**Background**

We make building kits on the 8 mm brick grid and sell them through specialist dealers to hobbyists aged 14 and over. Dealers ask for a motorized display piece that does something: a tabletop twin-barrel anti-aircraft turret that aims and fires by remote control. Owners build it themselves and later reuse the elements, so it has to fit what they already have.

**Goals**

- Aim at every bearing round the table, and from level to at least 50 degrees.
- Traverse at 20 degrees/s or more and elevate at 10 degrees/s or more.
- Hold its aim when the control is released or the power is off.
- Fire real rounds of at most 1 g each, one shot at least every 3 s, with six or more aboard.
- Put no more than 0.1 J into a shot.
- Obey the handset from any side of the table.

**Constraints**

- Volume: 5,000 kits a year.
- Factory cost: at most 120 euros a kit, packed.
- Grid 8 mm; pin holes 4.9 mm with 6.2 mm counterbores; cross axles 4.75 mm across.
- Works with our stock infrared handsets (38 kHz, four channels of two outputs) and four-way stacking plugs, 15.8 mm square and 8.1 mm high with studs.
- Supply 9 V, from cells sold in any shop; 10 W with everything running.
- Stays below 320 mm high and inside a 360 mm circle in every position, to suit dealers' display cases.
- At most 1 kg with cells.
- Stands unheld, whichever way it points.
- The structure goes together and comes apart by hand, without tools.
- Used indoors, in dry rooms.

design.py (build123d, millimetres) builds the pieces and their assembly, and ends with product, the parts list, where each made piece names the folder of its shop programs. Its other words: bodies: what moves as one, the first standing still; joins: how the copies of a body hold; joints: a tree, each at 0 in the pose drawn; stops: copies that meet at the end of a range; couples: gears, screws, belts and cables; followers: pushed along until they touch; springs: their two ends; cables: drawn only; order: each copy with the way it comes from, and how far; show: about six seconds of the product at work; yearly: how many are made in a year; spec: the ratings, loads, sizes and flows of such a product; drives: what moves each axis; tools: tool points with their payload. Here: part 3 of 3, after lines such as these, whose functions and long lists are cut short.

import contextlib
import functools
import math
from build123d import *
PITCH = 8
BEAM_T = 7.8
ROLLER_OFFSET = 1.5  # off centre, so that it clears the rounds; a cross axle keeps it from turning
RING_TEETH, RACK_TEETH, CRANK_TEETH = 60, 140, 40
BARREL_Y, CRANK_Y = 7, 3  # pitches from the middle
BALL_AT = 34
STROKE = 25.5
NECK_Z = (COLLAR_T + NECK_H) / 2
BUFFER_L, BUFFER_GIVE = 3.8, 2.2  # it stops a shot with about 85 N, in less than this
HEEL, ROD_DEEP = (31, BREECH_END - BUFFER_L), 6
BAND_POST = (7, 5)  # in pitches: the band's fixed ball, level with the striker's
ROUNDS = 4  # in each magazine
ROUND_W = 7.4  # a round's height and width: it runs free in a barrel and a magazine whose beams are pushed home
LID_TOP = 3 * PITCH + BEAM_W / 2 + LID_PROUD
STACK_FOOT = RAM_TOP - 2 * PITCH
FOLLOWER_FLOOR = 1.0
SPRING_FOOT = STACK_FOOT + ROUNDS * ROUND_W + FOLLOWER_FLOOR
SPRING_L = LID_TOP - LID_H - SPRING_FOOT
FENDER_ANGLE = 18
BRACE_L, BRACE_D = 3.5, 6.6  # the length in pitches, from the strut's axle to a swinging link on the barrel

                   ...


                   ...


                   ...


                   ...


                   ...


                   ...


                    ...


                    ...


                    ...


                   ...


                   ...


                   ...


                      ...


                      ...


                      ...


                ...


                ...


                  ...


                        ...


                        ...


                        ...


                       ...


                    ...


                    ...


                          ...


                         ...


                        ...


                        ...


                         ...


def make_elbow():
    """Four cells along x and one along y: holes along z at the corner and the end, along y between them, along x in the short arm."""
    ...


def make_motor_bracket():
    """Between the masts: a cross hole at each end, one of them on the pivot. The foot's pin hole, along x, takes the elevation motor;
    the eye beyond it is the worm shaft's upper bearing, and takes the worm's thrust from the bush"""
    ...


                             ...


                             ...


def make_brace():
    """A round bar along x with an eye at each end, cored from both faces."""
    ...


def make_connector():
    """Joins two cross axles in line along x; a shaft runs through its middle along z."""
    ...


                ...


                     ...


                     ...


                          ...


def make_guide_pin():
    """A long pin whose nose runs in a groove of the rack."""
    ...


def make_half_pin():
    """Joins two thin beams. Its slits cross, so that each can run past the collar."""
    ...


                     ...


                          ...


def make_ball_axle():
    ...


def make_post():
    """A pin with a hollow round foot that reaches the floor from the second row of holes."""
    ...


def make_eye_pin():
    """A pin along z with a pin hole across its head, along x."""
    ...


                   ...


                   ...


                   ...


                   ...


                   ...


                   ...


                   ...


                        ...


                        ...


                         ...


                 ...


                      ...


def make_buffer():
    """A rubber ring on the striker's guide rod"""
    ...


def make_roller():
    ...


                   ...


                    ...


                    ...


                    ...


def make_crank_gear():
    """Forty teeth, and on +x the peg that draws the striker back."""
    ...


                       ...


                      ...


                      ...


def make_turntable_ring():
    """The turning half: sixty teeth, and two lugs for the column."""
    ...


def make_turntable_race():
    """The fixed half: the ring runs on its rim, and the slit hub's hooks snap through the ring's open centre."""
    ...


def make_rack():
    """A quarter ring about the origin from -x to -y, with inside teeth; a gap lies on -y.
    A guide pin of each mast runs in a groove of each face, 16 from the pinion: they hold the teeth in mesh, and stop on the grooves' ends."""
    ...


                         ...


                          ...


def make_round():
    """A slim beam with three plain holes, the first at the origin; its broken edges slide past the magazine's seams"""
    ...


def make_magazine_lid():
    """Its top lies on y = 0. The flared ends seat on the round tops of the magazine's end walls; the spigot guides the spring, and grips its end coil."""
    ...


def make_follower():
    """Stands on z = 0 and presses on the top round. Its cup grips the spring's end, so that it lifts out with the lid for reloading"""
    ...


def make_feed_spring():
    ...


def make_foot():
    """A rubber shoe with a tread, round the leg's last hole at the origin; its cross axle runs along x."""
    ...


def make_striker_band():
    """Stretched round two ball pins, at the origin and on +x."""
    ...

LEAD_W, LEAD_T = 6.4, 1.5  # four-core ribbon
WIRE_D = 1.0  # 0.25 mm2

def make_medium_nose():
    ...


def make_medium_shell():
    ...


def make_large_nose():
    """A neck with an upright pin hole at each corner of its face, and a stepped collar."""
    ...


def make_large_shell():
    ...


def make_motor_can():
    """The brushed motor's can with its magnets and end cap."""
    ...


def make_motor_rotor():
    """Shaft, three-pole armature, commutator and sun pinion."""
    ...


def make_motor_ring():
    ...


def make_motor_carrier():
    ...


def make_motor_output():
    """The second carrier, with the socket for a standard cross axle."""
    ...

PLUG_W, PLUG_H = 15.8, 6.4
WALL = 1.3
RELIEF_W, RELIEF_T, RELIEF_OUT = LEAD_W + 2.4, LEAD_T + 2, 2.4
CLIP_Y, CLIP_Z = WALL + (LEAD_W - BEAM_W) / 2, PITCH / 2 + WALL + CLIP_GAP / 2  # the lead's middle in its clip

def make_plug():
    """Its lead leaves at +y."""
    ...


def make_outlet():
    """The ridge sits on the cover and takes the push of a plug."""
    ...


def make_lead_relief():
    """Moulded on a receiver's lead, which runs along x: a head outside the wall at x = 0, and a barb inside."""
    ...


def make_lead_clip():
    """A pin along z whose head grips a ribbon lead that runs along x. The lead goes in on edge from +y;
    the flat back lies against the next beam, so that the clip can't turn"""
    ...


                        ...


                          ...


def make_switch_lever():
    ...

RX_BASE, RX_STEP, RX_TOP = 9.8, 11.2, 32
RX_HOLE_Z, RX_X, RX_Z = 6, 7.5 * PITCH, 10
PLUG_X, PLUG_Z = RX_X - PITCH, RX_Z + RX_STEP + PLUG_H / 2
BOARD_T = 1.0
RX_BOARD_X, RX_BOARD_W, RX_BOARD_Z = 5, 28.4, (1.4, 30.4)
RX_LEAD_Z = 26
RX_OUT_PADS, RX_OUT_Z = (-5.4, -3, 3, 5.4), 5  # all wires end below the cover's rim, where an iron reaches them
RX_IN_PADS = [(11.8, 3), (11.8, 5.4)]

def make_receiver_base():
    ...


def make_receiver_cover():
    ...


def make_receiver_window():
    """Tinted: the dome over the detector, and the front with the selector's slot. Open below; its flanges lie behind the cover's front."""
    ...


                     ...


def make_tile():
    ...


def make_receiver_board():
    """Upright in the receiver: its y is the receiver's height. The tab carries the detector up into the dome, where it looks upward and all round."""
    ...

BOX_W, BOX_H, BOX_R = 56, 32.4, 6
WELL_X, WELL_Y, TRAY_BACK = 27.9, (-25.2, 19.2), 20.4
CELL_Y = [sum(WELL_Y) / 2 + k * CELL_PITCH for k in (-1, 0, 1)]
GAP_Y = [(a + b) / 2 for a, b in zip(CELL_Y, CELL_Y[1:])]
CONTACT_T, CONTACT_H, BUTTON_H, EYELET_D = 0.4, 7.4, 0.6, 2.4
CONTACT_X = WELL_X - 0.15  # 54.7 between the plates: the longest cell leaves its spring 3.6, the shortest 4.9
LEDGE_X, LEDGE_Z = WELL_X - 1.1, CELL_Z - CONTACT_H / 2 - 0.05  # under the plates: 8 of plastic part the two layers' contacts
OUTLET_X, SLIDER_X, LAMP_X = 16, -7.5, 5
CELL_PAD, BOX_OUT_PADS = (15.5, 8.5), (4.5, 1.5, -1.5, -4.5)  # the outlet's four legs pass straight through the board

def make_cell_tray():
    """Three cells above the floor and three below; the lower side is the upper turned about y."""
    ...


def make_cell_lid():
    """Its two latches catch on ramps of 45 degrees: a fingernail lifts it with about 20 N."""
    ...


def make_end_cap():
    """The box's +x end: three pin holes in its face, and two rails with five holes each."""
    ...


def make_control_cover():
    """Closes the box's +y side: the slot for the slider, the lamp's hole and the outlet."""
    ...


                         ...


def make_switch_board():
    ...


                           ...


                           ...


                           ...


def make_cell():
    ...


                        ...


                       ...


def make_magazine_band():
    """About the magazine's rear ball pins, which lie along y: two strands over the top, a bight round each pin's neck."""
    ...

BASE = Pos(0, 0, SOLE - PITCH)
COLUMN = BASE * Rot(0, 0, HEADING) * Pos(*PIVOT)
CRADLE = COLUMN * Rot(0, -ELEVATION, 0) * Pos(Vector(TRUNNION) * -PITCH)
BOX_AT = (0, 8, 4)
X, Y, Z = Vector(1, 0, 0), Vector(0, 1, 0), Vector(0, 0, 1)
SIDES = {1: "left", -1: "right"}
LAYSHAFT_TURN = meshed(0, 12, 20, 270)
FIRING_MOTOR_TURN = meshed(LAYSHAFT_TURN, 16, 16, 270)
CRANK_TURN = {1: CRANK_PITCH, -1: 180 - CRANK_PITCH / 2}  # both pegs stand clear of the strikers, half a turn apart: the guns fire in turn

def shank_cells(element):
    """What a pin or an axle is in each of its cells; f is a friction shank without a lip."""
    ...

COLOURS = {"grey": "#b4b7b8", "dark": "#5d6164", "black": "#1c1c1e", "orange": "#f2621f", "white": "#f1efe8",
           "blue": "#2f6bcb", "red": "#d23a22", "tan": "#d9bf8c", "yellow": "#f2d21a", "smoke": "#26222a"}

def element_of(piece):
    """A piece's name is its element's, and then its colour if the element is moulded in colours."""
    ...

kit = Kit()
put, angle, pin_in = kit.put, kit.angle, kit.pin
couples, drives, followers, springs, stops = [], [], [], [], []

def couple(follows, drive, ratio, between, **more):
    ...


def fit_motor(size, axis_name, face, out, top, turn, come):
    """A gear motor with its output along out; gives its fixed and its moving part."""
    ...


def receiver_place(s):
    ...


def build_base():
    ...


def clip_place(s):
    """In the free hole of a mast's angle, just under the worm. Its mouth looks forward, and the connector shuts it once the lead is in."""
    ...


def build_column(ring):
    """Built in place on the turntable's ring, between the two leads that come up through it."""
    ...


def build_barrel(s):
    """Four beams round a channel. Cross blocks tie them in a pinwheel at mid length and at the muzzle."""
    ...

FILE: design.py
def build_magazine(s):
    """Thin beams on both sides of two white end walls."""
    out, mid = Y * s, BARREL_Y * s
    rear, front = 6, 10
    balls = []
    for k, colour in ((1, "black"), (-1, "tan")):
        with kit.group(f"{SIDES[s]} magazine {'outer' if k > 0 else 'inner'} side", out * k):
            put("Thin beam 5 white", (rear, mid + 0.25 * s * k, -1), Z, out)
            pin_in("Half pin white", (rear, mid + 0.5 * s * k, 0), out * k)
            put("Thin beam 5 black", (rear, mid + 0.75 * s * k, 0), X, out * k)
            pin_in("Half pin white", (front, mid + 0.5 * s * k, 0), -out * k)
            angle("Thin angle white", (front, mid + 0.25 * s * k, -1), Z, X, -out * k)
            pin_in("Half pin white", (front, mid + 0.5 * s * k, 1), out * k)
            put("Thin beam 5 black", (rear, mid + 0.75 * s * k, 1), X, out * k)
            balls.append(pin_in(f"Half ball pin {colour}", (rear, mid + 0.5 * s * k, 1), out * k))
        if k > 0:
            pin_in("Half pin blue", (front, mid, -1), -out)
    for z, colour in ((2, "black"), (3, "red")):
        put("Thin link 5 black", (rear, mid + 0.75 * s, z), X, out)
        for u in (rear, front):
            pin_in(f"Axle 2 {colour}", (u, mid - 0.5 * s, z), out)
        put("Thin link 5 black", (rear, mid - 0.75 * s, z), X, -out)
    return balls


def build_gun(s):
    """Barrel, and breech with its striker; gives the striker."""
    out, mid, name = Y * s, BARREL_Y * s, SIDES[s]
    slide = kit.joint(f"{name} striker", (7, mid, -3), X, "slide", range=[-STROKE, 0])
    put("Beam 7 black", (6, mid - s, -2), X, Z)
    for u in (6, 7, 9):
        pin_in("Axle pin black", (u, mid - s, -2), -Z)
    put("Block 2 black", (7, mid, -3), -out, X, -Z)
    for u in (6, 9):  # the guide rod never leaves these two; the rear one takes the shot's end from the buffer
        put("Bearing block black", (u, mid - s, -3), out, X, -Z)
        pin_in("Axle pin black", (u, mid + s, -2), -Z, Z)
    put("Beam 7 black", (6, mid + s, -2), X, Z)
    for u in (7, 10, 11):
        pin_in("Axle pin black", (u, mid + s, -2), -Z)
    for u in (7, 10):
        put("Link 2 black", (u, mid + s, -3), X, -Z)
    pin_in("Axle 3 black", (8, mid + s, -1), -Z, Z)  # its gate's end down, away from the magazine
    put("Roller white", (8, mid + s * (1 + ROLLER_OFFSET / PITCH), -1), out, Z)
    for k in (1, -1):
        pin_in("Long axle pin grey", (12, mid + s * k, -1), -Z)
    put("Bearing block black", (12, mid - s, -3), out, X, -Z)
    with kit.group(f"{name} striker", -X, 90):
        ram = put(f"{name.title()} striker black", (0, mid, -2), X, Z, body=slide)
        pin_in("Axle 8 black", ((HEEL[1] - ROD_DEEP + BEAM_T / 2) / PITCH, mid, -3), X, body=slide)  # the guide rod: the barrel backs its tip, so that no shot shakes it out
        pin_in("Buffer black", ((HEEL[1] + BUFFER_L / 2) / PITCH, mid, -3), X, body=slide, travel=70)
        pin_in("Ball axle tan", (BALL_AT / PITCH, mid, -2), Z, body=slide)
    with kit.group(f"{name} barrel", X):
        build_barrel(s)
    for k in (1, -1):
        pin_in("Pin black", (13, mid + s * k, -2), Z)
        put("Block 3 black", (13, mid + s * k, -1), -X, Z)
        pin_in("Axle pin blue", (14, mid + s * k, -2), Z)
        put("Link 2 black", (14, mid + s * k, -1), X, Z)
    return ram


def build_worm_shaft(shaft):
    """Threaded on its axle from the front, with the bearings that the keels then take between them"""
    pin_in("Stop axle 10 grey", (7, 0, -3), -X, body=shaft)
    pin_in("Bush grey", (-2, 0, -3), -X, X, body=shaft, travel=90)
    put("Connector black", (-1, 0, -3), Y, X, travel=80)
    small = pin_in("Gear 12 black", (0, 0, -3), -X, X, body=shaft, travel=80)
    put("Bearing post grey", (1, 0, -4), Z, X, travel=70)
    row = (("Bush", 2), ("Half bush", 2.75), ("Long worm", 4), ("Half bush", 5.25), ("Bush", 6))
    threaded = {element: pin_in(f"{element} grey", (u, 0, -3), -X, X, body=shaft, travel=60) for element, u in row}
    put("Bearing block grey", (7, 0, -4), Z, X)
    return small, threaded["Long worm"]


def build_keels():
    """Two keels with the worm shaft's bearings between them"""
    for u in (1, 7):
        pin_in("Axle 5 black", (u, -2, -4), Y)
    for s in SIDES:
        put("Flip beam 11 black", (-1, 2 * s, -4), X, Z, Y * s)
        for u in (2, 4):
            pin_in("Pin black", (u, 2 * s, -4), -Z)
        put("Flip beam 7 black", (-1, 2 * s, -5), X, Z, -Z)


def build_lower_deck(s):
    out = Y * s
    pin_in("Long pin blue", (8, 2 * s, -2), -Z, Z)
    put("Beam 5 grey", (8, 2 * s, -3), out, Z)
    for y in (3, 5):
        pin_in("Long pin blue", (8, y * s, -2), -Z)
    pin_in("Pin black", (8, 4 * s, -3), -Z)
    for y, colour in ((3, "grey"), (4, "orange"), (5, "grey")):
        put(f"Beam 9 {colour}", (0, y * s, -4), X, -Z)
    pin_in("Long pin blue", (0, 4 * s, -2), -Z, Z)
    for y in (3, 5):
        pin_in("Pin black", (0, y * s, -4), Z)
    angle("Angle 2x4 grey", (0, 5 * s, -3), -out, X, Z)
    for y in (4, 5):
        pin_in("Axle pin white", (1, y * s, -4), -Z)
    put("Link 2 orange", (1, 4 * s, -5), out, -Z)
    pin_in("Pin black", (6, 4 * s, -4), -Z)
    put("Link 3 grey", (5, 4 * s, -5), X, -Z)
    for u in (5, 7):
        pin_in("Axle 2 red", (u, 4 * s, -4), -Z)


def build_walls(s):
    """The three layers between the decks."""
    out = Y * s
    put("Beam 3 grey", (0, 3 * s, -2), out, Z)
    put("Eye pin black", (-1, 2 * s, -2), Z, X, path=[X * PITCH, Z * 60])
    pin_in("Long pin black", (1, 5 * s, -1), -Z, Z)
    put("Fender orange", (1, 5 * s, -2), X.rotate(Axis.Z, FENDER_ANGLE * s), Z)
    for y in (3, 5):
        pin_in("Long pin blue" if y == 3 else "Long pin black", (0, y * s, 0), -Z, Z)
    angle("Angle 3x5 grey", (0, 5 * s, -1), X, -out, Z)
    put("Beam 1 grey", (0, 2 * s, -1), -X, Z)
    put("Eye pin black", (-1, 2 * s, 0), Z, X, path=[X * PITCH, Z * 60])
    pin_in("Axle 5 grey", (0, 2 * s, -4), Z)
    with kit.group(f"{SIDES[s]} front wall", Z):
        put("Beam 5 grey", (8, 3 * s, -2), X, Z)
        pin_in("Long pin black", (11, 3 * s, -4), Z, -Z)
        angle("Angle 3x5 grey", (9, 3 * s, -3), X, out, -Z)
        pin_in("Pin black", (10, 3 * s, -3), -Z)
        put("Beam 3 grey", (10, 3 * s, -4), X, -Z)
        for u, colour in ((10, "black"), (12, "grey")):
            pin_in(f"Long pin {colour}", (u, 3 * s, 0), -Z, Z)
        put("Beam 3 grey", (7, 5 * s, -2), X, Z)
        pin_in("Long pin blue", (9, 5 * s, 0), -Z, Z)
        angle("Angle 3x5 grey", (9, 3 * s, -1), X, out, Z)
    pin_in("Ball pin tan", (BAND_POST[0], BAND_POST[1] * s, -2), Z)
    pin_in("Long pin black", (8, 6 * s, -1), -Z, Z)


def build_upper_deck(s):
    out = Y * s
    for u, y in ((0, 4), (3, 5), (2, 4), (8, 3), (8, 4), (8, 5)):
        pin_in("Pin black", (u, y * s, -1), Z)
    pin_in("Long pin blue", (2, 3 * s, 1), -Z, Z)
    for y in (3, 4):
        pin_in("Long pin black" if y == 3 else "Long pin grey", (9, y * s, 1), -Z, Z)
    put("Beam 13 grey", (0, 3 * s, 0), X, Z)
    put("Beam 11 orange", (0, 4 * s, 0), X, Z)
    put("Beam 13 grey", (0, 5 * s, 0), X, Z)
    angle("Elbow grey", (9, 2 * s, 1), out, -Z, Z)
    for y in (4, 5):
        pin_in("Axle pin white", (1, y * s, 0), Z)
    put("Link 2 orange", (1, 4 * s, 1), out, Z)
    pin_in("Pin black", (6, 4 * s, 0), Z)
    put("Link 3 white", (5, 4 * s, 1), X, Z)
    for u in (5, 7):
        pin_in("Axle 2 red", (u, 4 * s, 0), Z)
    pin_in("Pin blue", (5, 3 * s, 0), Z)
    put("Beam 1 dark", (5, 3 * s, 1), X, Z)


def build_struts(s):
    """Two bent struts and a white brace tie the barrel to the cradle's front."""
    out, root, tie = Y * s, Vector(13, 3 * s, -2), Vector(16, 6 * s, -2)
    span = (tie - root).length
    brace = (tie - root).normalized().rotate(Axis.Z, -s * math.degrees(math.acos((span**2 + BRACE_L**2 - 1) / (2 * span * BRACE_L))))
    end = root + brace * BRACE_L
    link = (end - tie).normalized()
    put("Brace white", root, brace, Z, X, travel=50)
    for at in (tie, end):
        pin_in("Axle pin red", at, -Z, turn=-math.degrees(math.atan2(link.Y, link.X)))
    put("Link 2 black", tie - Z, link, -Z)
    for k in (1, -1):
        angle("Strut black", (15, 8 * s, -2 + 2 * k), -out, -X, Z * k)
    for u, y in ((15, 8), (15, 6), (13, 3)):
        pin_in("Axle 5 white", (u, y * s, -4), Z)


def build_rear_frame():
    """Three cross shafts' bearings between two uprights; the lowest is on the worm shaft already."""
    for s in SIDES:
        with kit.group(f"{SIDES[s]} rear upright", Y * s):
            put("Flip beam 5 black", (-1, 2 * s, 1), -Z, X, Y * s)
            put("Beam 6 black", (-1, 3 * s, 1), -Z, Y * s)
            for z in (1, -1, -3):
                pin_in("Long axle pin black", (-1, 3 * s, z), -Y * s)
            if s > 0:
                for z, colour in ((1, "black"), (-1, "grey")):
                    put(f"Connector {colour}", (-1, 0, z), Y, X, -Y)


def build_cradle():
    kit.frame, kit.body = CRADLE, "cradle"
    motor_shaft, layshaft, worm_shaft = (kit.joint(name, (0, 0, z), -X) for name, z in (("firing shaft", 1), ("layshaft", -1), ("worm shaft", -3)))
    cranks = {s: kit.joint("firing" if s > 0 else "right crank", (4, CRANK_Y * s, -3), Z, moves=f"{SIDES[s]} crank") for s in SIDES}
    rams, gears = {}, {}
    with kit.group("cradle", Z, 140):
        small, worm_copy = build_worm_shaft(worm_shaft)
        build_keels()
        build_rear_frame()
        large = pin_in("Gear 20 tan", (0, 0, -1), -X, Z, LAYSHAFT_TURN, body=layshaft)
        with kit.group("layshaft axle", -X):
            pin_in("Stop axle 4 grey", (1, 0, -1), -X, turn=LAYSHAFT_TURN, body=layshaft)
            lower = pin_in("Gear 16 white", (-2, 0, -1), -X, X, LAYSHAFT_TURN, body=layshaft)
        for s in SIDES:
            build_lower_deck(s)
            with kit.group(f"{SIDES[s]} crank", Z):
                pin_in("Axle 5 yellow", (4, CRANK_Y * s, -4), Z, turn=CRANK_TURN[s], body=cranks[s])
                gears[s] = pin_in("Crank gear grey", (4, CRANK_Y * s, -3), Z, turn=CRANK_TURN[s], body=cranks[s])
                pin_in("Bush grey", (4, CRANK_Y * s, -1), Z, turn=CRANK_TURN[s], body=cranks[s])
            put("Block 2 grey", (8, 2 * s, -2), -X, Z)
        pin_in("Axle 5 black", (7, -2, -2), Y, travel=80)
        for s in SIDES:
            build_walls(s)
        for s in SIDES:
            with kit.group(f"{SIDES[s]} gun", Z):
                rams[s] = build_gun(s)
        put("Beam 13 grey", (8, -6, -1), Y, Z)
        put("Beam 9 grey", (2, -4, -1), Y, -Z, Z)  # its gate's face down, away from the motor
        for s in SIDES:
            pin_in("Pin black", (2, 2 * s, -1), Z)
            put("Block 2 grey", (2, 2 * s, 0), -X, Z)
        pin_in("Axle 5 black", (1, -2, 0), Y, travel=70)
        for s in SIDES:
            build_upper_deck(s)
            pin_in("Pin black", (8, s, -1), Z)
        with kit.group("firing motor", Z):
            motor = fit_motor("Large", "firing", (1.5, 0, 1), -X, Z, FIRING_MOTOR_TURN, X)
            for s in SIDES:
                pin_in("Long pin blue", (0, s, 1), X, -X)
            put("Beam 7 grey", (1, -3, 1), Y, -X)
            put("Beam 5 grey", (0, -2, 1), Y, -X)
            for s in SIDES:
                put("Eye pin black", (1, 3 * s, 1), Z, X)
        with kit.group("motor axle", -X):
            pin_in("Stop axle 5 grey", (2, 0, 1), -X, turn=FIRING_MOTOR_TURN, body=motor_shaft)
            upper = pin_in("Gear 16 white", (-2, 0, 1), -X, X, FIRING_MOTOR_TURN, body=motor_shaft, travel=50)
        for s in SIDES:
            build_struts(s)
    kit.frame = COLUMN
    pin_in("Axle 5 black", (0, -2, 0), Y, body="column", travel=100)
    kit.frame = CRADLE
    for s in SIDES:
        put("Link 2 black", (-1, s, -4), -Z, Y, -X)
    pin_in("Axle 7 white", (-1, -3, -4), Y)
    pin_in("Axle 5 black", (-1, -2, -5), Y, -Y, travel=70)
    for s in SIDES:
        with kit.group(f"{SIDES[s]} elbow", -Z, 40):
            angle("Elbow grey", (9, 6 * s, -5), -Y * s, Z, Z)
            for y in (4, 5):
                pin_in("Long pin black", (9, y * s, -3), -Z, Z)
            put("Beam 3 grey", (9, 3 * s, -4), Y * s, Z)
    couple("worm shaft", "firing", CRANK_TEETH, [worm_copy, gears[1]])
    couple("right crank", "worm shaft", -1 / CRANK_TEETH, [gears[-1], worm_copy])
    couple(layshaft, worm_shaft, -12 / 20, [large, small])
    couple(motor_shaft, layshaft, -1, [upper, lower])
    # 24 to 1; a drawn band asks 0.12 N m. Run backwards, a peg presses its striker on the buffer with 31 N, and the motor stands at the bridge's 0.6 A
    drives.append({"joint": "firing", "by": motor, "rated": 0.4, "peak": 0.49, "speed": 68})
    return rams, gears


def load_gun(s, ram, crank):
    """The striker's band, and the magazine with its rounds, sprung follower, lid and band."""
    mid, name, slide = BARREL_Y * s, SIDES[s], f"{SIDES[s]} striker"
    start, end = (Vector(x, y * s * PITCH, NECK_Z - 1.5 * PITCH) for x, y in ((BALL_AT, BARREL_Y), (BAND_POST[0] * PITCH, BAND_POST[1])))
    band = kit.set("Striker band", Plane(start, end - start, Z).location, in_place="wound")
    springs.append({"copy": band, "from": [slide, kit.point(start / PITCH)], "to": ["cradle", kit.point(end / PITCH)]})
    followers.append({"joint": slide, "between": [ram, crank], "toward": 1})
    with kit.group(f"{name} magazine", Z):
        balls = build_magazine(s)
    pin_in("Axle 3 white", (11, mid - s, -1), Y * s)
    for k in range(ROUNDS):
        top = put("Round tan", (7, mid, (STACK_FOOT + (k + 0.5) * ROUND_W) / PITCH), X, Y, Z, travel=50)
    foot, head = (Vector(8, mid, z / PITCH) for z in (SPRING_FOOT, SPRING_FOOT + SPRING_L))
    feed = kit.joint(f"{name} feed", foot, Z, "slide", range=[-ROUNDS * ROUND_W, 0])
    follower = put("Follower white", foot - Z * FOLLOWER_FLOOR / PITCH, X, Z, body=feed)
    spring = put("Feed spring", foot, X, Z)
    springs.append({"copy": spring, "from": [feed, kit.point(foot)], "to": ["cradle", kit.point(head)]})
    followers.append({"joint": feed, "between": [follower, top], "toward": -1})
    lid = angle("Magazine lid white", (8, mid, LID_TOP / PITCH), X, Z, Z)
    band = kit.set("Magazine band", Pos(6 * PITCH, mid * PITCH, PITCH), in_place="wound")
    kit.joins += [[band, hook, "tie"] for hook in (*balls, lid)]  # only hooked over the balls and stretched across the lid


build_column(build_base())
strikers, crank_gears = build_cradle()
for hand in SIDES:
    load_gun(hand, strikers[hand], crank_gears[hand])


FRAMES = {"base": BASE, "column": COLUMN, "cradle": CRADLE}
cables = []


def station(body, place, heading):
    return [body, place.position, (place * Pos(Vector(heading).normalized())).position - place.position]


def ribbon(*way):
    """A flat lead, core by core. Each row: body, point in its frame, heading, and the way across the lead."""
    cores, last = [[] for _ in range(4)], None
    for body, at, heading, across in way:
        across = heading.cross(across).cross(heading).normalized()
        turned = (FRAMES[body] * Pos(across)).position - FRAMES[body].position
        flip = -1 if last is not None and turned.dot(last) < 0 else 1
        last = turned * flip
        for k, core in enumerate(cores):
            core.append(station(body, FRAMES[body] * Pos(Vector(at) + across * (flip * (k - 1.5) * LEAD_W / 4)), heading))
    cables.extend({"d": LEAD_T, "finish": "black rubber", "through": core} for core in cores)


def wire(frame, colour, *way):
    """A wire inside the battery box or a receiver. Each row: point, heading."""
    cables.append({"d": WIRE_D, "finish": f"{colour} plastic", "through": [station("base", BASE * frame * Pos(at), heading) for at, heading in way]})


def on(body, *rows):
    return [(body, *row) for row in rows]


def into_plug(s, y):
    """Up between the beams of the side frame, and on edge round into the plug at the front (y = -1) or the rear."""
    return on("base", ((39 * s, 24.5 * y, 14), Z, X), ((38.2 * s, 17 * y, 22), -Y * y, X * s * 0.35 - Z), (((PLUG_X - PLUG_W / 2 + 2) * s, PITCH * y, PLUG_Z), X * s, Y * y))


def down_to_receiver(s, y):
    """Through the clip that holds the lead off the worm, through the turntable's open centre, where it twists, and under the side frame."""
    clip = (clip_place(s) * Pos(0, CLIP_Y, CLIP_Z)).position
    return on("column", *[(clip + Z * way * BEAM_T / 2, -Z, X) for way in (1, -1)], ((8, 5.6 * s, -81), -Z, X), ((8, s, -92), -Z, X)) + on(
        "base", ((1.2 * s, 1, 26), -Z, Y), ((9 * s, 4, 17), X * s - Z * 0.4, Y), ((18 * s, 4, 15), X * s - Z * 0.4, Y),
        ((31 * s, 4, 6), X * s - Z * 0.2, Y), ((39.5 * s, 4 + 9 * y, 5), Y * y, X), ((39.5 * s, 17.5 * y, 5.5), Y * y + Z * 0.2, X)) + into_plug(s, y)


def lay_cables():
    socket = PLUG_W / 2 - 2  # from a plug's middle to where its lead ends
    ribbon(*on("base", ((0, -55, 25.2), -Y, X), ((0, -60.5, 25.2), -Y, X), ((0, -65.3, 30), Z, X), ((0, -60.5, 34.8), Y, X), ((-7, -48, 31.5), Y - X - Z * 0.4, X + Y),
               ((-16, -40, 20), Y * 0.3 - Z, Y), ((-16.5, -37, 12), Y * 0.3 - Z, Y), ((-23, -35.5, 5), -X, Y), ((-34, -33, 4.5), Y * 0.7 - X, X + Y)), *into_plug(-1, -1))
    ribbon(*on("column", ((25.2, 0, 15), Z, Y), ((25.2, 0, 19), Z, Y), ((30.5, 0, 24), X, Y), ((37, -1, 17), X * 0.25 - Z, Y), ((40, -6, -12), -Z, Y),
               ((25, -14, -31), -X - Y * 0.1 - Z * 0.9, Y - X * 0.6), ((12.5, -12, -41), Y * 0.3 - X * 0.6 - Z, Y - X * 1.4)), *down_to_receiver(-1, 1))
    ribbon(*on("cradle", ((56.5, 0, 8), X, Y), ((68, 0, 8), X, Y), ((79, 7, 6), X + Y - Z * 0.6, Y - X), ((82, 16, -8), -Z, X), ((82, 16, -20), -Z, X)),
           *on("column", ((13, 16, -16), -Z, X)), *down_to_receiver(1, -1))
    box = Vector(BOX_AT) * PITCH
    for k, s in enumerate(SIDES):
        plug_y = box.Y + BOX_W / 2 + (k + 0.5) * PLUG_H
        # The left lead drops over its receiver's free outlet; the right one clears a plug
        down = [((50.5, 8, 32), Y - Z * 0.7, X), ((51, 20, 22), Y * 0.6 - Z, X), ((50, 24.5, 10), Y * 0.4 - Z, X), ((46, 35, 3.2), Y - X * 0.7, X + Y)] if s > 0 else [
            ((-50, 8, 36), Y, X), ((-54, 25, 30), Y * 0.6 - Z, X), ((-53, 29.5, 17), Y * 0.3 - Z, X), ((-46, 38, 4), Y * 0.5 + X - Z * 0.4, Y - X)]
        under = [((OUTLET_X + 2, 79, 6), Y, X)] if s > 0 else [((0, 70, 3), X + Y * 0.3, Y), ((OUTLET_X, 89, 3), Y, X)]
        ribbon(*on("base", *[((x * s, 0, RX_Z + RX_LEAD_Z), -X * s, Y) for x in (RX_X + WALL, RX_X - RELIEF_OUT)], *down, ((35 * s, 40.4, 3), -X * s, Y),
                   ((22 * s, 51, 3), Y - X * s * 0.4, X), *under, ((OUTLET_X, plug_y, 17), Z, X), ((OUTLET_X, plug_y, box.Z - socket), Z, X)))
        for (y, z), way, colour in zip(RX_IN_PADS, (-1, 1), ("black", "red")):
            core = way * 1.5 * LEAD_W / 4
            wire(receiver_place(s), colour, ((WALL, core, RX_LEAD_Z), X), ((RX_BOARD_X - 1, core, RX_LEAD_Z - 3.2), -Z), ((2.2, y - 3 + way, z + 5), Y * 0.5 - Z), ((RX_BOARD_X, y, z), X))
        for y, colour in zip(RX_OUT_PADS, ("red", "black") * 2):
            wire(receiver_place(s), colour, ((RX_BOARD_X, y, RX_OUT_Z), -X), ((-1, y * 0.9, RX_OUT_Z + 0.6), -X), ((abs(y) - 10.4, math.copysign(PITCH - 0.4, y), RX_STEP - WALL), Z))
    face, cell_end = TRAY_BACK + BOARD_T + WIRE_D / 2, CONTACT_X - CONTACT_T - WIRE_D / 2
    for s, colour in ((1, "red"), (-1, "black")):
        wire(Pos(box) * Rot(0, 90 - 90 * s, 0), colour, ((cell_end, 13.5, 11.2), Y + Z * 0.2), ((cell_end, TRAY_BACK, 12), Y), ((22.5, 24, 11), -X), ((CELL_PAD[0], face, CELL_PAD[1]), -X))
    link = [((cell_end, CELL_Y[0] + 2.8, -LEDGE_Z - 1), Y), ((23, GAP_Y[0], -2.4), Z * 0.3 - X), ((5.5, GAP_Y[0], -1.2), -X)]
    wire(Pos(box), "blue", *link, *[((-x, y, -z), Vector(way.X, -way.Y, way.Z)) for (x, y, z), way in link[::-1]])
    for z, colour in zip(BOX_OUT_PADS, ("red", "yellow", "blue", "black")):
        wire(Pos(box), colour, ((OUTLET_X, TRAY_BACK + 0.3, z), Y), ((OUTLET_X, BOX_W / 2 - WALL, z), Y))


lay_cables()


@functools.cache
def shape(element):
    return MAKE[element]()


def copies(piece):
    return [place * shape(element_of(piece)) for place in kit.places[piece]]


MAKE = {
    "Angle 2x4": make_angle_2x4, "Angle 3x3": make_angle_3x3, "Angle 3x5": make_angle_3x5, "Axle 2": make_axle_2, "Axle 3": make_axle_3,
    "Axle 4": make_axle_4, "Axle 5": make_axle_5, "Axle 7": make_axle_7, "Axle 8": make_axle_8, "Axle 9": make_axle_9, "Axle pin": make_axle_pin,
    "Ball axle": make_ball_axle, "Ball pin": make_ball_pin, "Buffer": make_buffer, "Button contact": make_button_contact, "Feed spring": make_feed_spring,
    "Follower": make_follower, "Guide pin": make_guide_pin, "Lower gear plate": make_lower_gear_plate, "Upper gear plate": make_upper_gear_plate,
    "Beam 1": make_beam_1, "Beam 11": make_beam_11, "Beam 13": make_beam_13, "Beam 15": make_beam_15, "Beam 3": make_beam_3, "Beam 5": make_beam_5,
    "Beam 6": make_beam_6, "Beam 7": make_beam_7, "Beam 9": make_beam_9, "Bearing block": make_bearing_block, "Bearing post": make_bearing_post,
    "Block 2": make_block_2, "Block 3": make_block_3, "Brace": make_brace, "Bush": make_bush, "Cell": make_cell, "Cell lid": make_cell_lid,
    "Cell tray": make_cell_tray, "Connector": make_connector, "Control cover": make_control_cover, "Crank gear": make_crank_gear,
    "Double contact": make_double_contact, "Elbow": make_elbow, "End cap": make_end_cap, "Eye pin": make_eye_pin, "Fender": make_fender,
    "Flip beam 11": make_flip_beam_11, "Flip beam 5": make_flip_beam_5, "Flip beam 7": make_flip_beam_7, "Foot": make_foot, "Gear 12": make_gear_12,
    "Gear 16": make_gear_16, "Gear 20": make_gear_20, "Gear 8": make_gear_8, "Half ball pin": make_half_ball_pin, "Half bush": make_half_bush,
    "Half pin": make_half_pin, "Large can": make_motor_can, "Large carrier": make_motor_carrier, "Large nose": make_large_nose,
    "Large output": make_motor_output, "Large ring": make_motor_ring, "Large rotor": make_motor_rotor, "Large shell": make_large_shell,
    "Lead clip": make_lead_clip, "Lead relief": make_lead_relief, "Left striker": make_left_striker, "Leg": make_leg, "Link 2": make_link_2, "Link 3": make_link_3,
    "Long axle pin": make_long_axle_pin, "Long pin": make_long_pin, "Long screw": make_long_screw, "Long worm": make_long_worm,
    "Magazine band": make_magazine_band, "Magazine lid": make_magazine_lid, "Medium can": make_motor_can, "Medium carrier": make_motor_carrier,
    "Medium nose": make_medium_nose, "Medium output": make_motor_output, "Medium ring": make_motor_ring, "Medium rotor": make_motor_rotor,
    "Medium shell": make_medium_shell, "Motor bracket": make_motor_bracket, "Outlet": make_outlet, "Pin": make_pin, "Plug": make_plug,
    "Post": make_post, "Power slider": make_power_slider, "Rack": make_rack, "Receiver base": make_receiver_base,
    "Receiver board": make_receiver_board, "Receiver cover": make_receiver_cover, "Receiver window": make_receiver_window,
    "Right striker": make_right_striker, "Roller": make_roller, "Round": make_round, "Selector body": make_selector_body,
    "Selector lever": make_switch_lever, "Selector": make_selector, "Short screw": make_short_screw, "Short worm": make_short_worm,
    "Single contact": make_single_contact, "Stop axle 10": make_stop_axle_10, "Stop axle 4": make_stop_axle_4, "Stop axle 5": make_stop_axle_5,
    "Striker band": make_striker_band, "Strut": make_strut, "Switch board": make_switch_board, "Switch body": make_switch_body,
    "Switch lever": make_switch_lever, "Tee": make_tee, "Thin angle": make_thin_angle, "Thin beam 5": make_thin_beam_5,
    "Thin link 4": make_thin_link_4, "Thin link 5": make_thin_link_5, "Tile": make_tile, "Turntable race": make_turntable_race,
    "Turntable ring": make_turntable_ring, "Wide worm": make_wide_worm,
}

if __name__ == "__main__":
    assembly = Compound(children=[
        *copies("Lower gear plate grey"),  # Lower gear plate grey
        *copies("Axle 7 grey"),  # Axle 7 grey
        *copies("Short worm grey"),  # Short worm grey
        *copies("Bearing block grey"),  # Bearing block grey
        *copies("Axle 9 grey"),  # Axle 9 grey
        *copies("Medium nose"),  # Medium nose
        *copies("Medium shell"),  # Medium shell
        *copies("Medium can"),  # Medium can
        *copies("Medium ring"),  # Medium ring
        *copies("Medium output"),  # Medium output
        *copies("Medium carrier"),  # Medium carrier
        *copies("Medium rotor"),  # Medium rotor
        *copies("Pin black"),  # Pin black
        *copies("Axle 5 grey"),  # Axle 5 grey
        *copies("Thin link 4 grey"),  # Thin link 4 grey
        *copies("Gear 16 grey"),  # Gear 16 grey
        *copies("Axle 3 grey"),  # Axle 3 grey
        *copies("Gear 8 grey"),  # Gear 8 grey
        *copies("Upper gear plate grey"),  # Upper gear plate grey
        *copies("Turntable race dark"),  # Turntable race dark
        *copies("Long pin blue"),  # Long pin blue
        *copies("Beam 3 grey"),  # Beam 3 grey
        *copies("Beam 13 grey"),  # Beam 13 grey
        *copies("Pin blue"),  # Pin blue
        *copies("Long pin black"),  # Long pin black
        *copies("Angle 3x5 grey"),  # Angle 3x5 grey
        *copies("Angle 2x4 grey"),  # Angle 2x4 grey
        *copies("Beam 1 grey"),  # Beam 1 grey
        *copies("Beam 1 dark"),  # Beam 1 dark
        *copies("Leg grey"),  # Leg grey
        *copies("Axle 2 red"),  # Axle 2 red
        *copies("Half bush grey"),  # Half bush grey
        *copies("Axle 4 grey"),  # Axle 4 grey
        *copies("Half bush black"),  # Half bush black
        *copies("Foot dark"),  # Foot dark
        *copies("Beam 7 grey"),  # Beam 7 grey
        *copies("Long axle pin grey"),  # Long axle pin grey
        *copies("Block 2 grey"),  # Block 2 grey
        *copies("Cell tray grey"),  # Cell tray grey
        *copies("Double contact"),  # Double contact
        *copies("Button contact"),  # Button contact
        *copies("Single contact"),  # Single contact
        *copies("Switch board"),  # Switch board
        *copies("Switch body"),  # Switch body
        *copies("Switch lever"),  # Switch lever
        *copies("Power slider orange"),  # Power slider orange
        *copies("Control cover grey"),  # Control cover grey
        *copies("Outlet"),  # Outlet
        *copies("End cap grey"),  # End cap grey
        *copies("Long screw"),  # Long screw
        *copies("Plug"),  # Plug
        *copies("Beam 5 grey"),  # Beam 5 grey
        *copies("Post dark"),  # Post dark
        *copies("Pin grey"),  # Pin grey
        *copies("Cell"),  # Cell
        *copies("Cell lid dark"),  # Cell lid dark
        *copies("Tee grey"),  # Tee grey
        *copies("Receiver board"),  # Receiver board
        *copies("Selector body"),  # Selector body
        *copies("Selector lever"),  # Selector lever
        *copies("Selector orange"),  # Selector orange
        *copies("Receiver window smoke"),  # Receiver window smoke
        *copies("Receiver cover grey"),  # Receiver cover grey
        *copies("Lead relief"),  # Lead relief
        *copies("Receiver base dark"),  # Receiver base dark
        *copies("Short screw"),  # Short screw
        *copies("Tile black"),  # Tile black
        *copies("Turntable ring black"),  # Turntable ring black
        *copies("Beam 11 grey"),  # Beam 11 grey
        *copies("Motor bracket dark"),  # Motor bracket dark
        *copies("Axle 3 black"),  # Axle 3 black
        *copies("Gear 20 tan"),  # Gear 20 tan
        *copies("Gear 12 black"),  # Gear 12 black
        *copies("Rack black"),  # Rack black
        *copies("Axle pin blue"),  # Axle pin blue
        *copies("Angle 3x3 grey"),  # Angle 3x3 grey
        *copies("Lead clip black"),  # Lead clip black
        *copies("Connector grey"),  # Connector grey
        *copies("Guide pin blue"),  # Guide pin blue
        *copies("Axle 3 white"),  # Axle 3 white
        *copies("Wide worm grey"),  # Wide worm grey
        *copies("Bush white"),  # Bush white
        *copies("Stop axle 10 grey"),  # Stop axle 10 grey
        *copies("Bush grey"),  # Bush grey
        *copies("Connector black"),  # Connector black
        *copies("Bearing post grey"),  # Bearing post grey
        *copies("Long worm grey"),  # Long worm grey
        *copies("Axle 5 black"),  # Axle 5 black
        *copies("Flip beam 11 black"),  # Flip beam 11 black
        *copies("Flip beam 7 black"),  # Flip beam 7 black
        *copies("Flip beam 5 black"),  # Flip beam 5 black
        *copies("Beam 6 black"),  # Beam 6 black
        *copies("Long axle pin black"),  # Long axle pin black
        *copies("Stop axle 4 grey"),  # Stop axle 4 grey
        *copies("Gear 16 white"),  # Gear 16 white
        *copies("Beam 9 grey"),  # Beam 9 grey
        *copies("Beam 9 orange"),  # Beam 9 orange
        *copies("Axle pin white"),  # Axle pin white
        *copies("Link 2 orange"),  # Link 2 orange
        *copies("Link 3 grey"),  # Link 3 grey
        *copies("Axle 5 yellow"),  # Axle 5 yellow
        *copies("Crank gear grey"),  # Crank gear grey
        *copies("Eye pin black"),  # Eye pin black
        *copies("Fender orange"),  # Fender orange
        *copies("Long pin grey"),  # Long pin grey
        *copies("Ball pin tan"),  # Ball pin tan
        *copies("Beam 7 black"),  # Beam 7 black
        *copies("Axle pin black"),  # Axle pin black
        *copies("Block 2 black"),  # Block 2 black
        *copies("Bearing block black"),  # Bearing block black
        *copies("Link 2 black"),  # Link 2 black
        *copies("Roller white"),  # Roller white
        *copies("Left striker black"),  # Left striker black
        *copies("Axle 8 black"),  # Axle 8 black
        *copies("Buffer black"),  # Buffer black
        *copies("Ball axle tan"),  # Ball axle tan
        *copies("Beam 15 black"),  # Beam 15 black
        *copies("Block 3 black"),  # Block 3 black
        *copies("Block 3 orange"),  # Block 3 orange
        *copies("Long axle pin orange"),  # Long axle pin orange
        *copies("Beam 1 black"),  # Beam 1 black
        *copies("Right striker black"),  # Right striker black
        *copies("Beam 11 orange"),  # Beam 11 orange
        *copies("Elbow grey"),  # Elbow grey
        *copies("Link 3 white"),  # Link 3 white
        *copies("Large nose"),  # Large nose
        *copies("Large shell"),  # Large shell
        *copies("Large can"),  # Large can
        *copies("Large ring"),  # Large ring
        *copies("Large output"),  # Large output
        *copies("Large carrier"),  # Large carrier
        *copies("Large rotor"),  # Large rotor
        *copies("Stop axle 5 grey"),  # Stop axle 5 grey
        *copies("Brace white"),  # Brace white
        *copies("Axle pin red"),  # Axle pin red
        *copies("Strut black"),  # Strut black
        *copies("Axle 5 white"),  # Axle 5 white
        *copies("Axle 7 white"),  # Axle 7 white
        *copies("Striker band"),  # Striker band
        *copies("Thin beam 5 white"),  # Thin beam 5 white
        *copies("Half pin white"),  # Half pin white
        *copies("Thin beam 5 black"),  # Thin beam 5 black
        *copies("Thin angle white"),  # Thin angle white
        *copies("Half ball pin black"),  # Half ball pin black
        *copies("Half pin blue"),  # Half pin blue
        *copies("Half ball pin tan"),  # Half ball pin tan
        *copies("Thin link 5 black"),  # Thin link 5 black
        *copies("Axle 2 black"),  # Axle 2 black
        *copies("Round tan"),  # Round tan
        *copies("Follower white"),  # Follower white
        *copies("Feed spring"),  # Feed spring
        *copies("Magazine lid white"),  # Magazine lid white
        *copies("Magazine band"),  # Magazine band
    ])

MEDIUM = "medium gear motor 9 V 3 W with two-stage planetary gearbox and thermal cut-out"
LARGE = "large gear motor 9 V 4.5 W with two-stage planetary gearbox and thermal cut-out"
SWITCHES = {"Switch": "slide switch, three poles, on-off-on, 12 V 2 A, with detents", "Selector": "slide switch, four positions, 12 V 0.1 A, with detents"}

BOUGHT = {
    **{f"{size} {part}": {"bought": unit, "finish": finish, "material": material, "grams": grams}
       for size, unit, weights in (("Medium", MEDIUM, (4, 4, 13, 1.5, 1.5, 1, 6)), ("Large", LARGE, (6, 7, 17, 1.5, 1.5, 1, 8)))
       for (part, finish, material), grams in zip((
           ("nose", "#6c7073 plastic", "ABS"), ("shell", "#c4c6c7 plastic", "ABS"), ("can", "zinc steel", "steel DC01"), ("ring", "#f1efe8 plastic", "acetal (POM)"),
           ("output", "#f2621f plastic", "acetal (POM)"), ("carrier", "#f2621f plastic", "acetal (POM)"), ("rotor", "copper", "copper")), weights)},
    "Plug": {"bought": "four-way stacking plug 9 V 2 A on its ribbon lead", "finish": "#5d6164 plastic", "material": "ABS", "grams": 5},
    "Lead relief": {"bought": "strain relief, moulded on the ribbon lead", "finish": "black rubber", "material": "TPE", "grams": 0.15},
    "Outlet": {"bought": "four-way contact block 9 V 2 A", "finish": "nickel steel", "material": "brass C260", "grams": 0.4},
    **{f"{kind} body": {"bought": unit, "finish": "nickel steel", "material": "steel DC01", "grams": 0.4} for kind, unit in SWITCHES.items()},
    **{f"{kind} lever": {"bought": unit, "finish": "black plastic", "material": "PA6", "grams": 0.05} for kind, unit in SWITCHES.items()},
    "Single contact": {"bought": "AA cell spring contact, single", "finish": "nickel steel", "material": "spring steel", "grams": 0.4},
    "Button contact": {"bought": "AA cell button contact, single", "finish": "nickel steel", "material": "spring steel", "grams": 0.25},
    "Double contact": {"bought": "AA cell contact, double, with spring and button", "finish": "nickel steel", "material": "spring steel", "grams": 1},
    "Cell": {"bought": "CELL AA", "grams": 23},
    "Short screw": {"bought": "TAPPING 2.2x6.5"},
    "Long screw": {"bought": "TAPPING 2.2x13", "finish": "blackened steel"},
    "Striker band": {"bought": "silicone band 15 x 1.5", "finish": "white silicone", "material": "silicone", "grams": 0.15},
    "Magazine band": {"bought": "silicone band 26 x 1.5", "finish": "#2f6bcb silicone", "material": "silicone", "grams": 0.2},
}


def material_of(element):
    if "worm" in element or element == "Gear 8":
        return "PA6"
    if shank_cells(element) or element.startswith("Gear") or element.endswith(("gear", "race", "striker", "Follower")):
        return "acetal (POM)"
    return {"Foot": "rubber NR", "Buffer": "rubber NR", "Feed spring": "stainless steel 304", "Receiver window": "PC", "Receiver board": "FR4", "Switch board": "FR4"}.get(element, "ABS")


def made(piece):
    element = element_of(piece)
    material = material_of(element)
    finish = f"{COLOURS[piece.split()[-1]]} {'rubber' if 'rubber' in material else 'plastic'}" if element != piece else material
    return {"folder": element.lower().replace(" ", "_"), "material": material, "finish": finish}


product = {
    "name": "Motorized twin-barrel brick turret",
    "yearly": 5000,
    "pieces": {piece: BOUGHT.get(piece) or made(piece) for piece in kit.places},
    "bodies": {body: [name for name, its in kit.body_of.items() if its == body] for body in dict.fromkeys(kit.body_of.values())},
    "joins": kit.held(),
    "joints": kit.joints,
    "couples": couples,
    "followers": followers,
    "springs": springs,
    "stops": stops,
    "drives": drives,
    "tools": [{"on": muzzle, "at": (CRADLE * Pos(28.5 * PITCH, BARREL_Y * PITCH * s, -2 * PITCH)).position, "payload_kg": 0.001}
              for s, muzzle in zip(SIDES, ("Block 3 orange-1", "Block 3 orange-5"))],
    # Rails: 9 V from six AA cells, through a 1.25 A resettable fuse and the slide switch to the box's outlet; 3.3 V at 15 mA from a regulator in each receiver.
    # Both receivers hang on that outlet by their own ribbon leads; each has a diode against reversed cells, an infrared detector, a controller and a dual bridge.
    # A bridge bears 0.7 A a channel, and its sense resistors hold each to 0.6 A: three stalled motors draw 1.8 A at most, on switch, outlet and plugs of 2 A.
    # Right receiver: front outlet to the traverse motor, rear outlet to the elevation motor (0.31 A each).
    # Left receiver: front outlet to the firing motor (0.49 A). The two upper leads are clipped to the column and pass through the turntable.
    # The drives' ratings are the motors' torques, loaded and at 0.6 A, through worm stages of 22 to 26% efficiency.
    # There are no brakes or encoders: the worms hold. The slide switch cuts all drives.
    # The two stock handsets (38 kHz, four channels of two outputs) are controllers of their own, and are left out.
    # So is the receivers' program, which reads their code and stops the motors when the signal is lost
    "cables": cables,
    "order": kit.steps,
    "show": [{"move": {"traverse": -70, "elevation": -30}, "seconds": 1.5}, {"move": {"traverse": 120, "elevation": 15}, "seconds": 2},
             {"move": {"firing": 720}, "seconds": 2.5, "steady": True}],
    "spec": {"grams": 770, "volts": 9, "watts": 10},
}
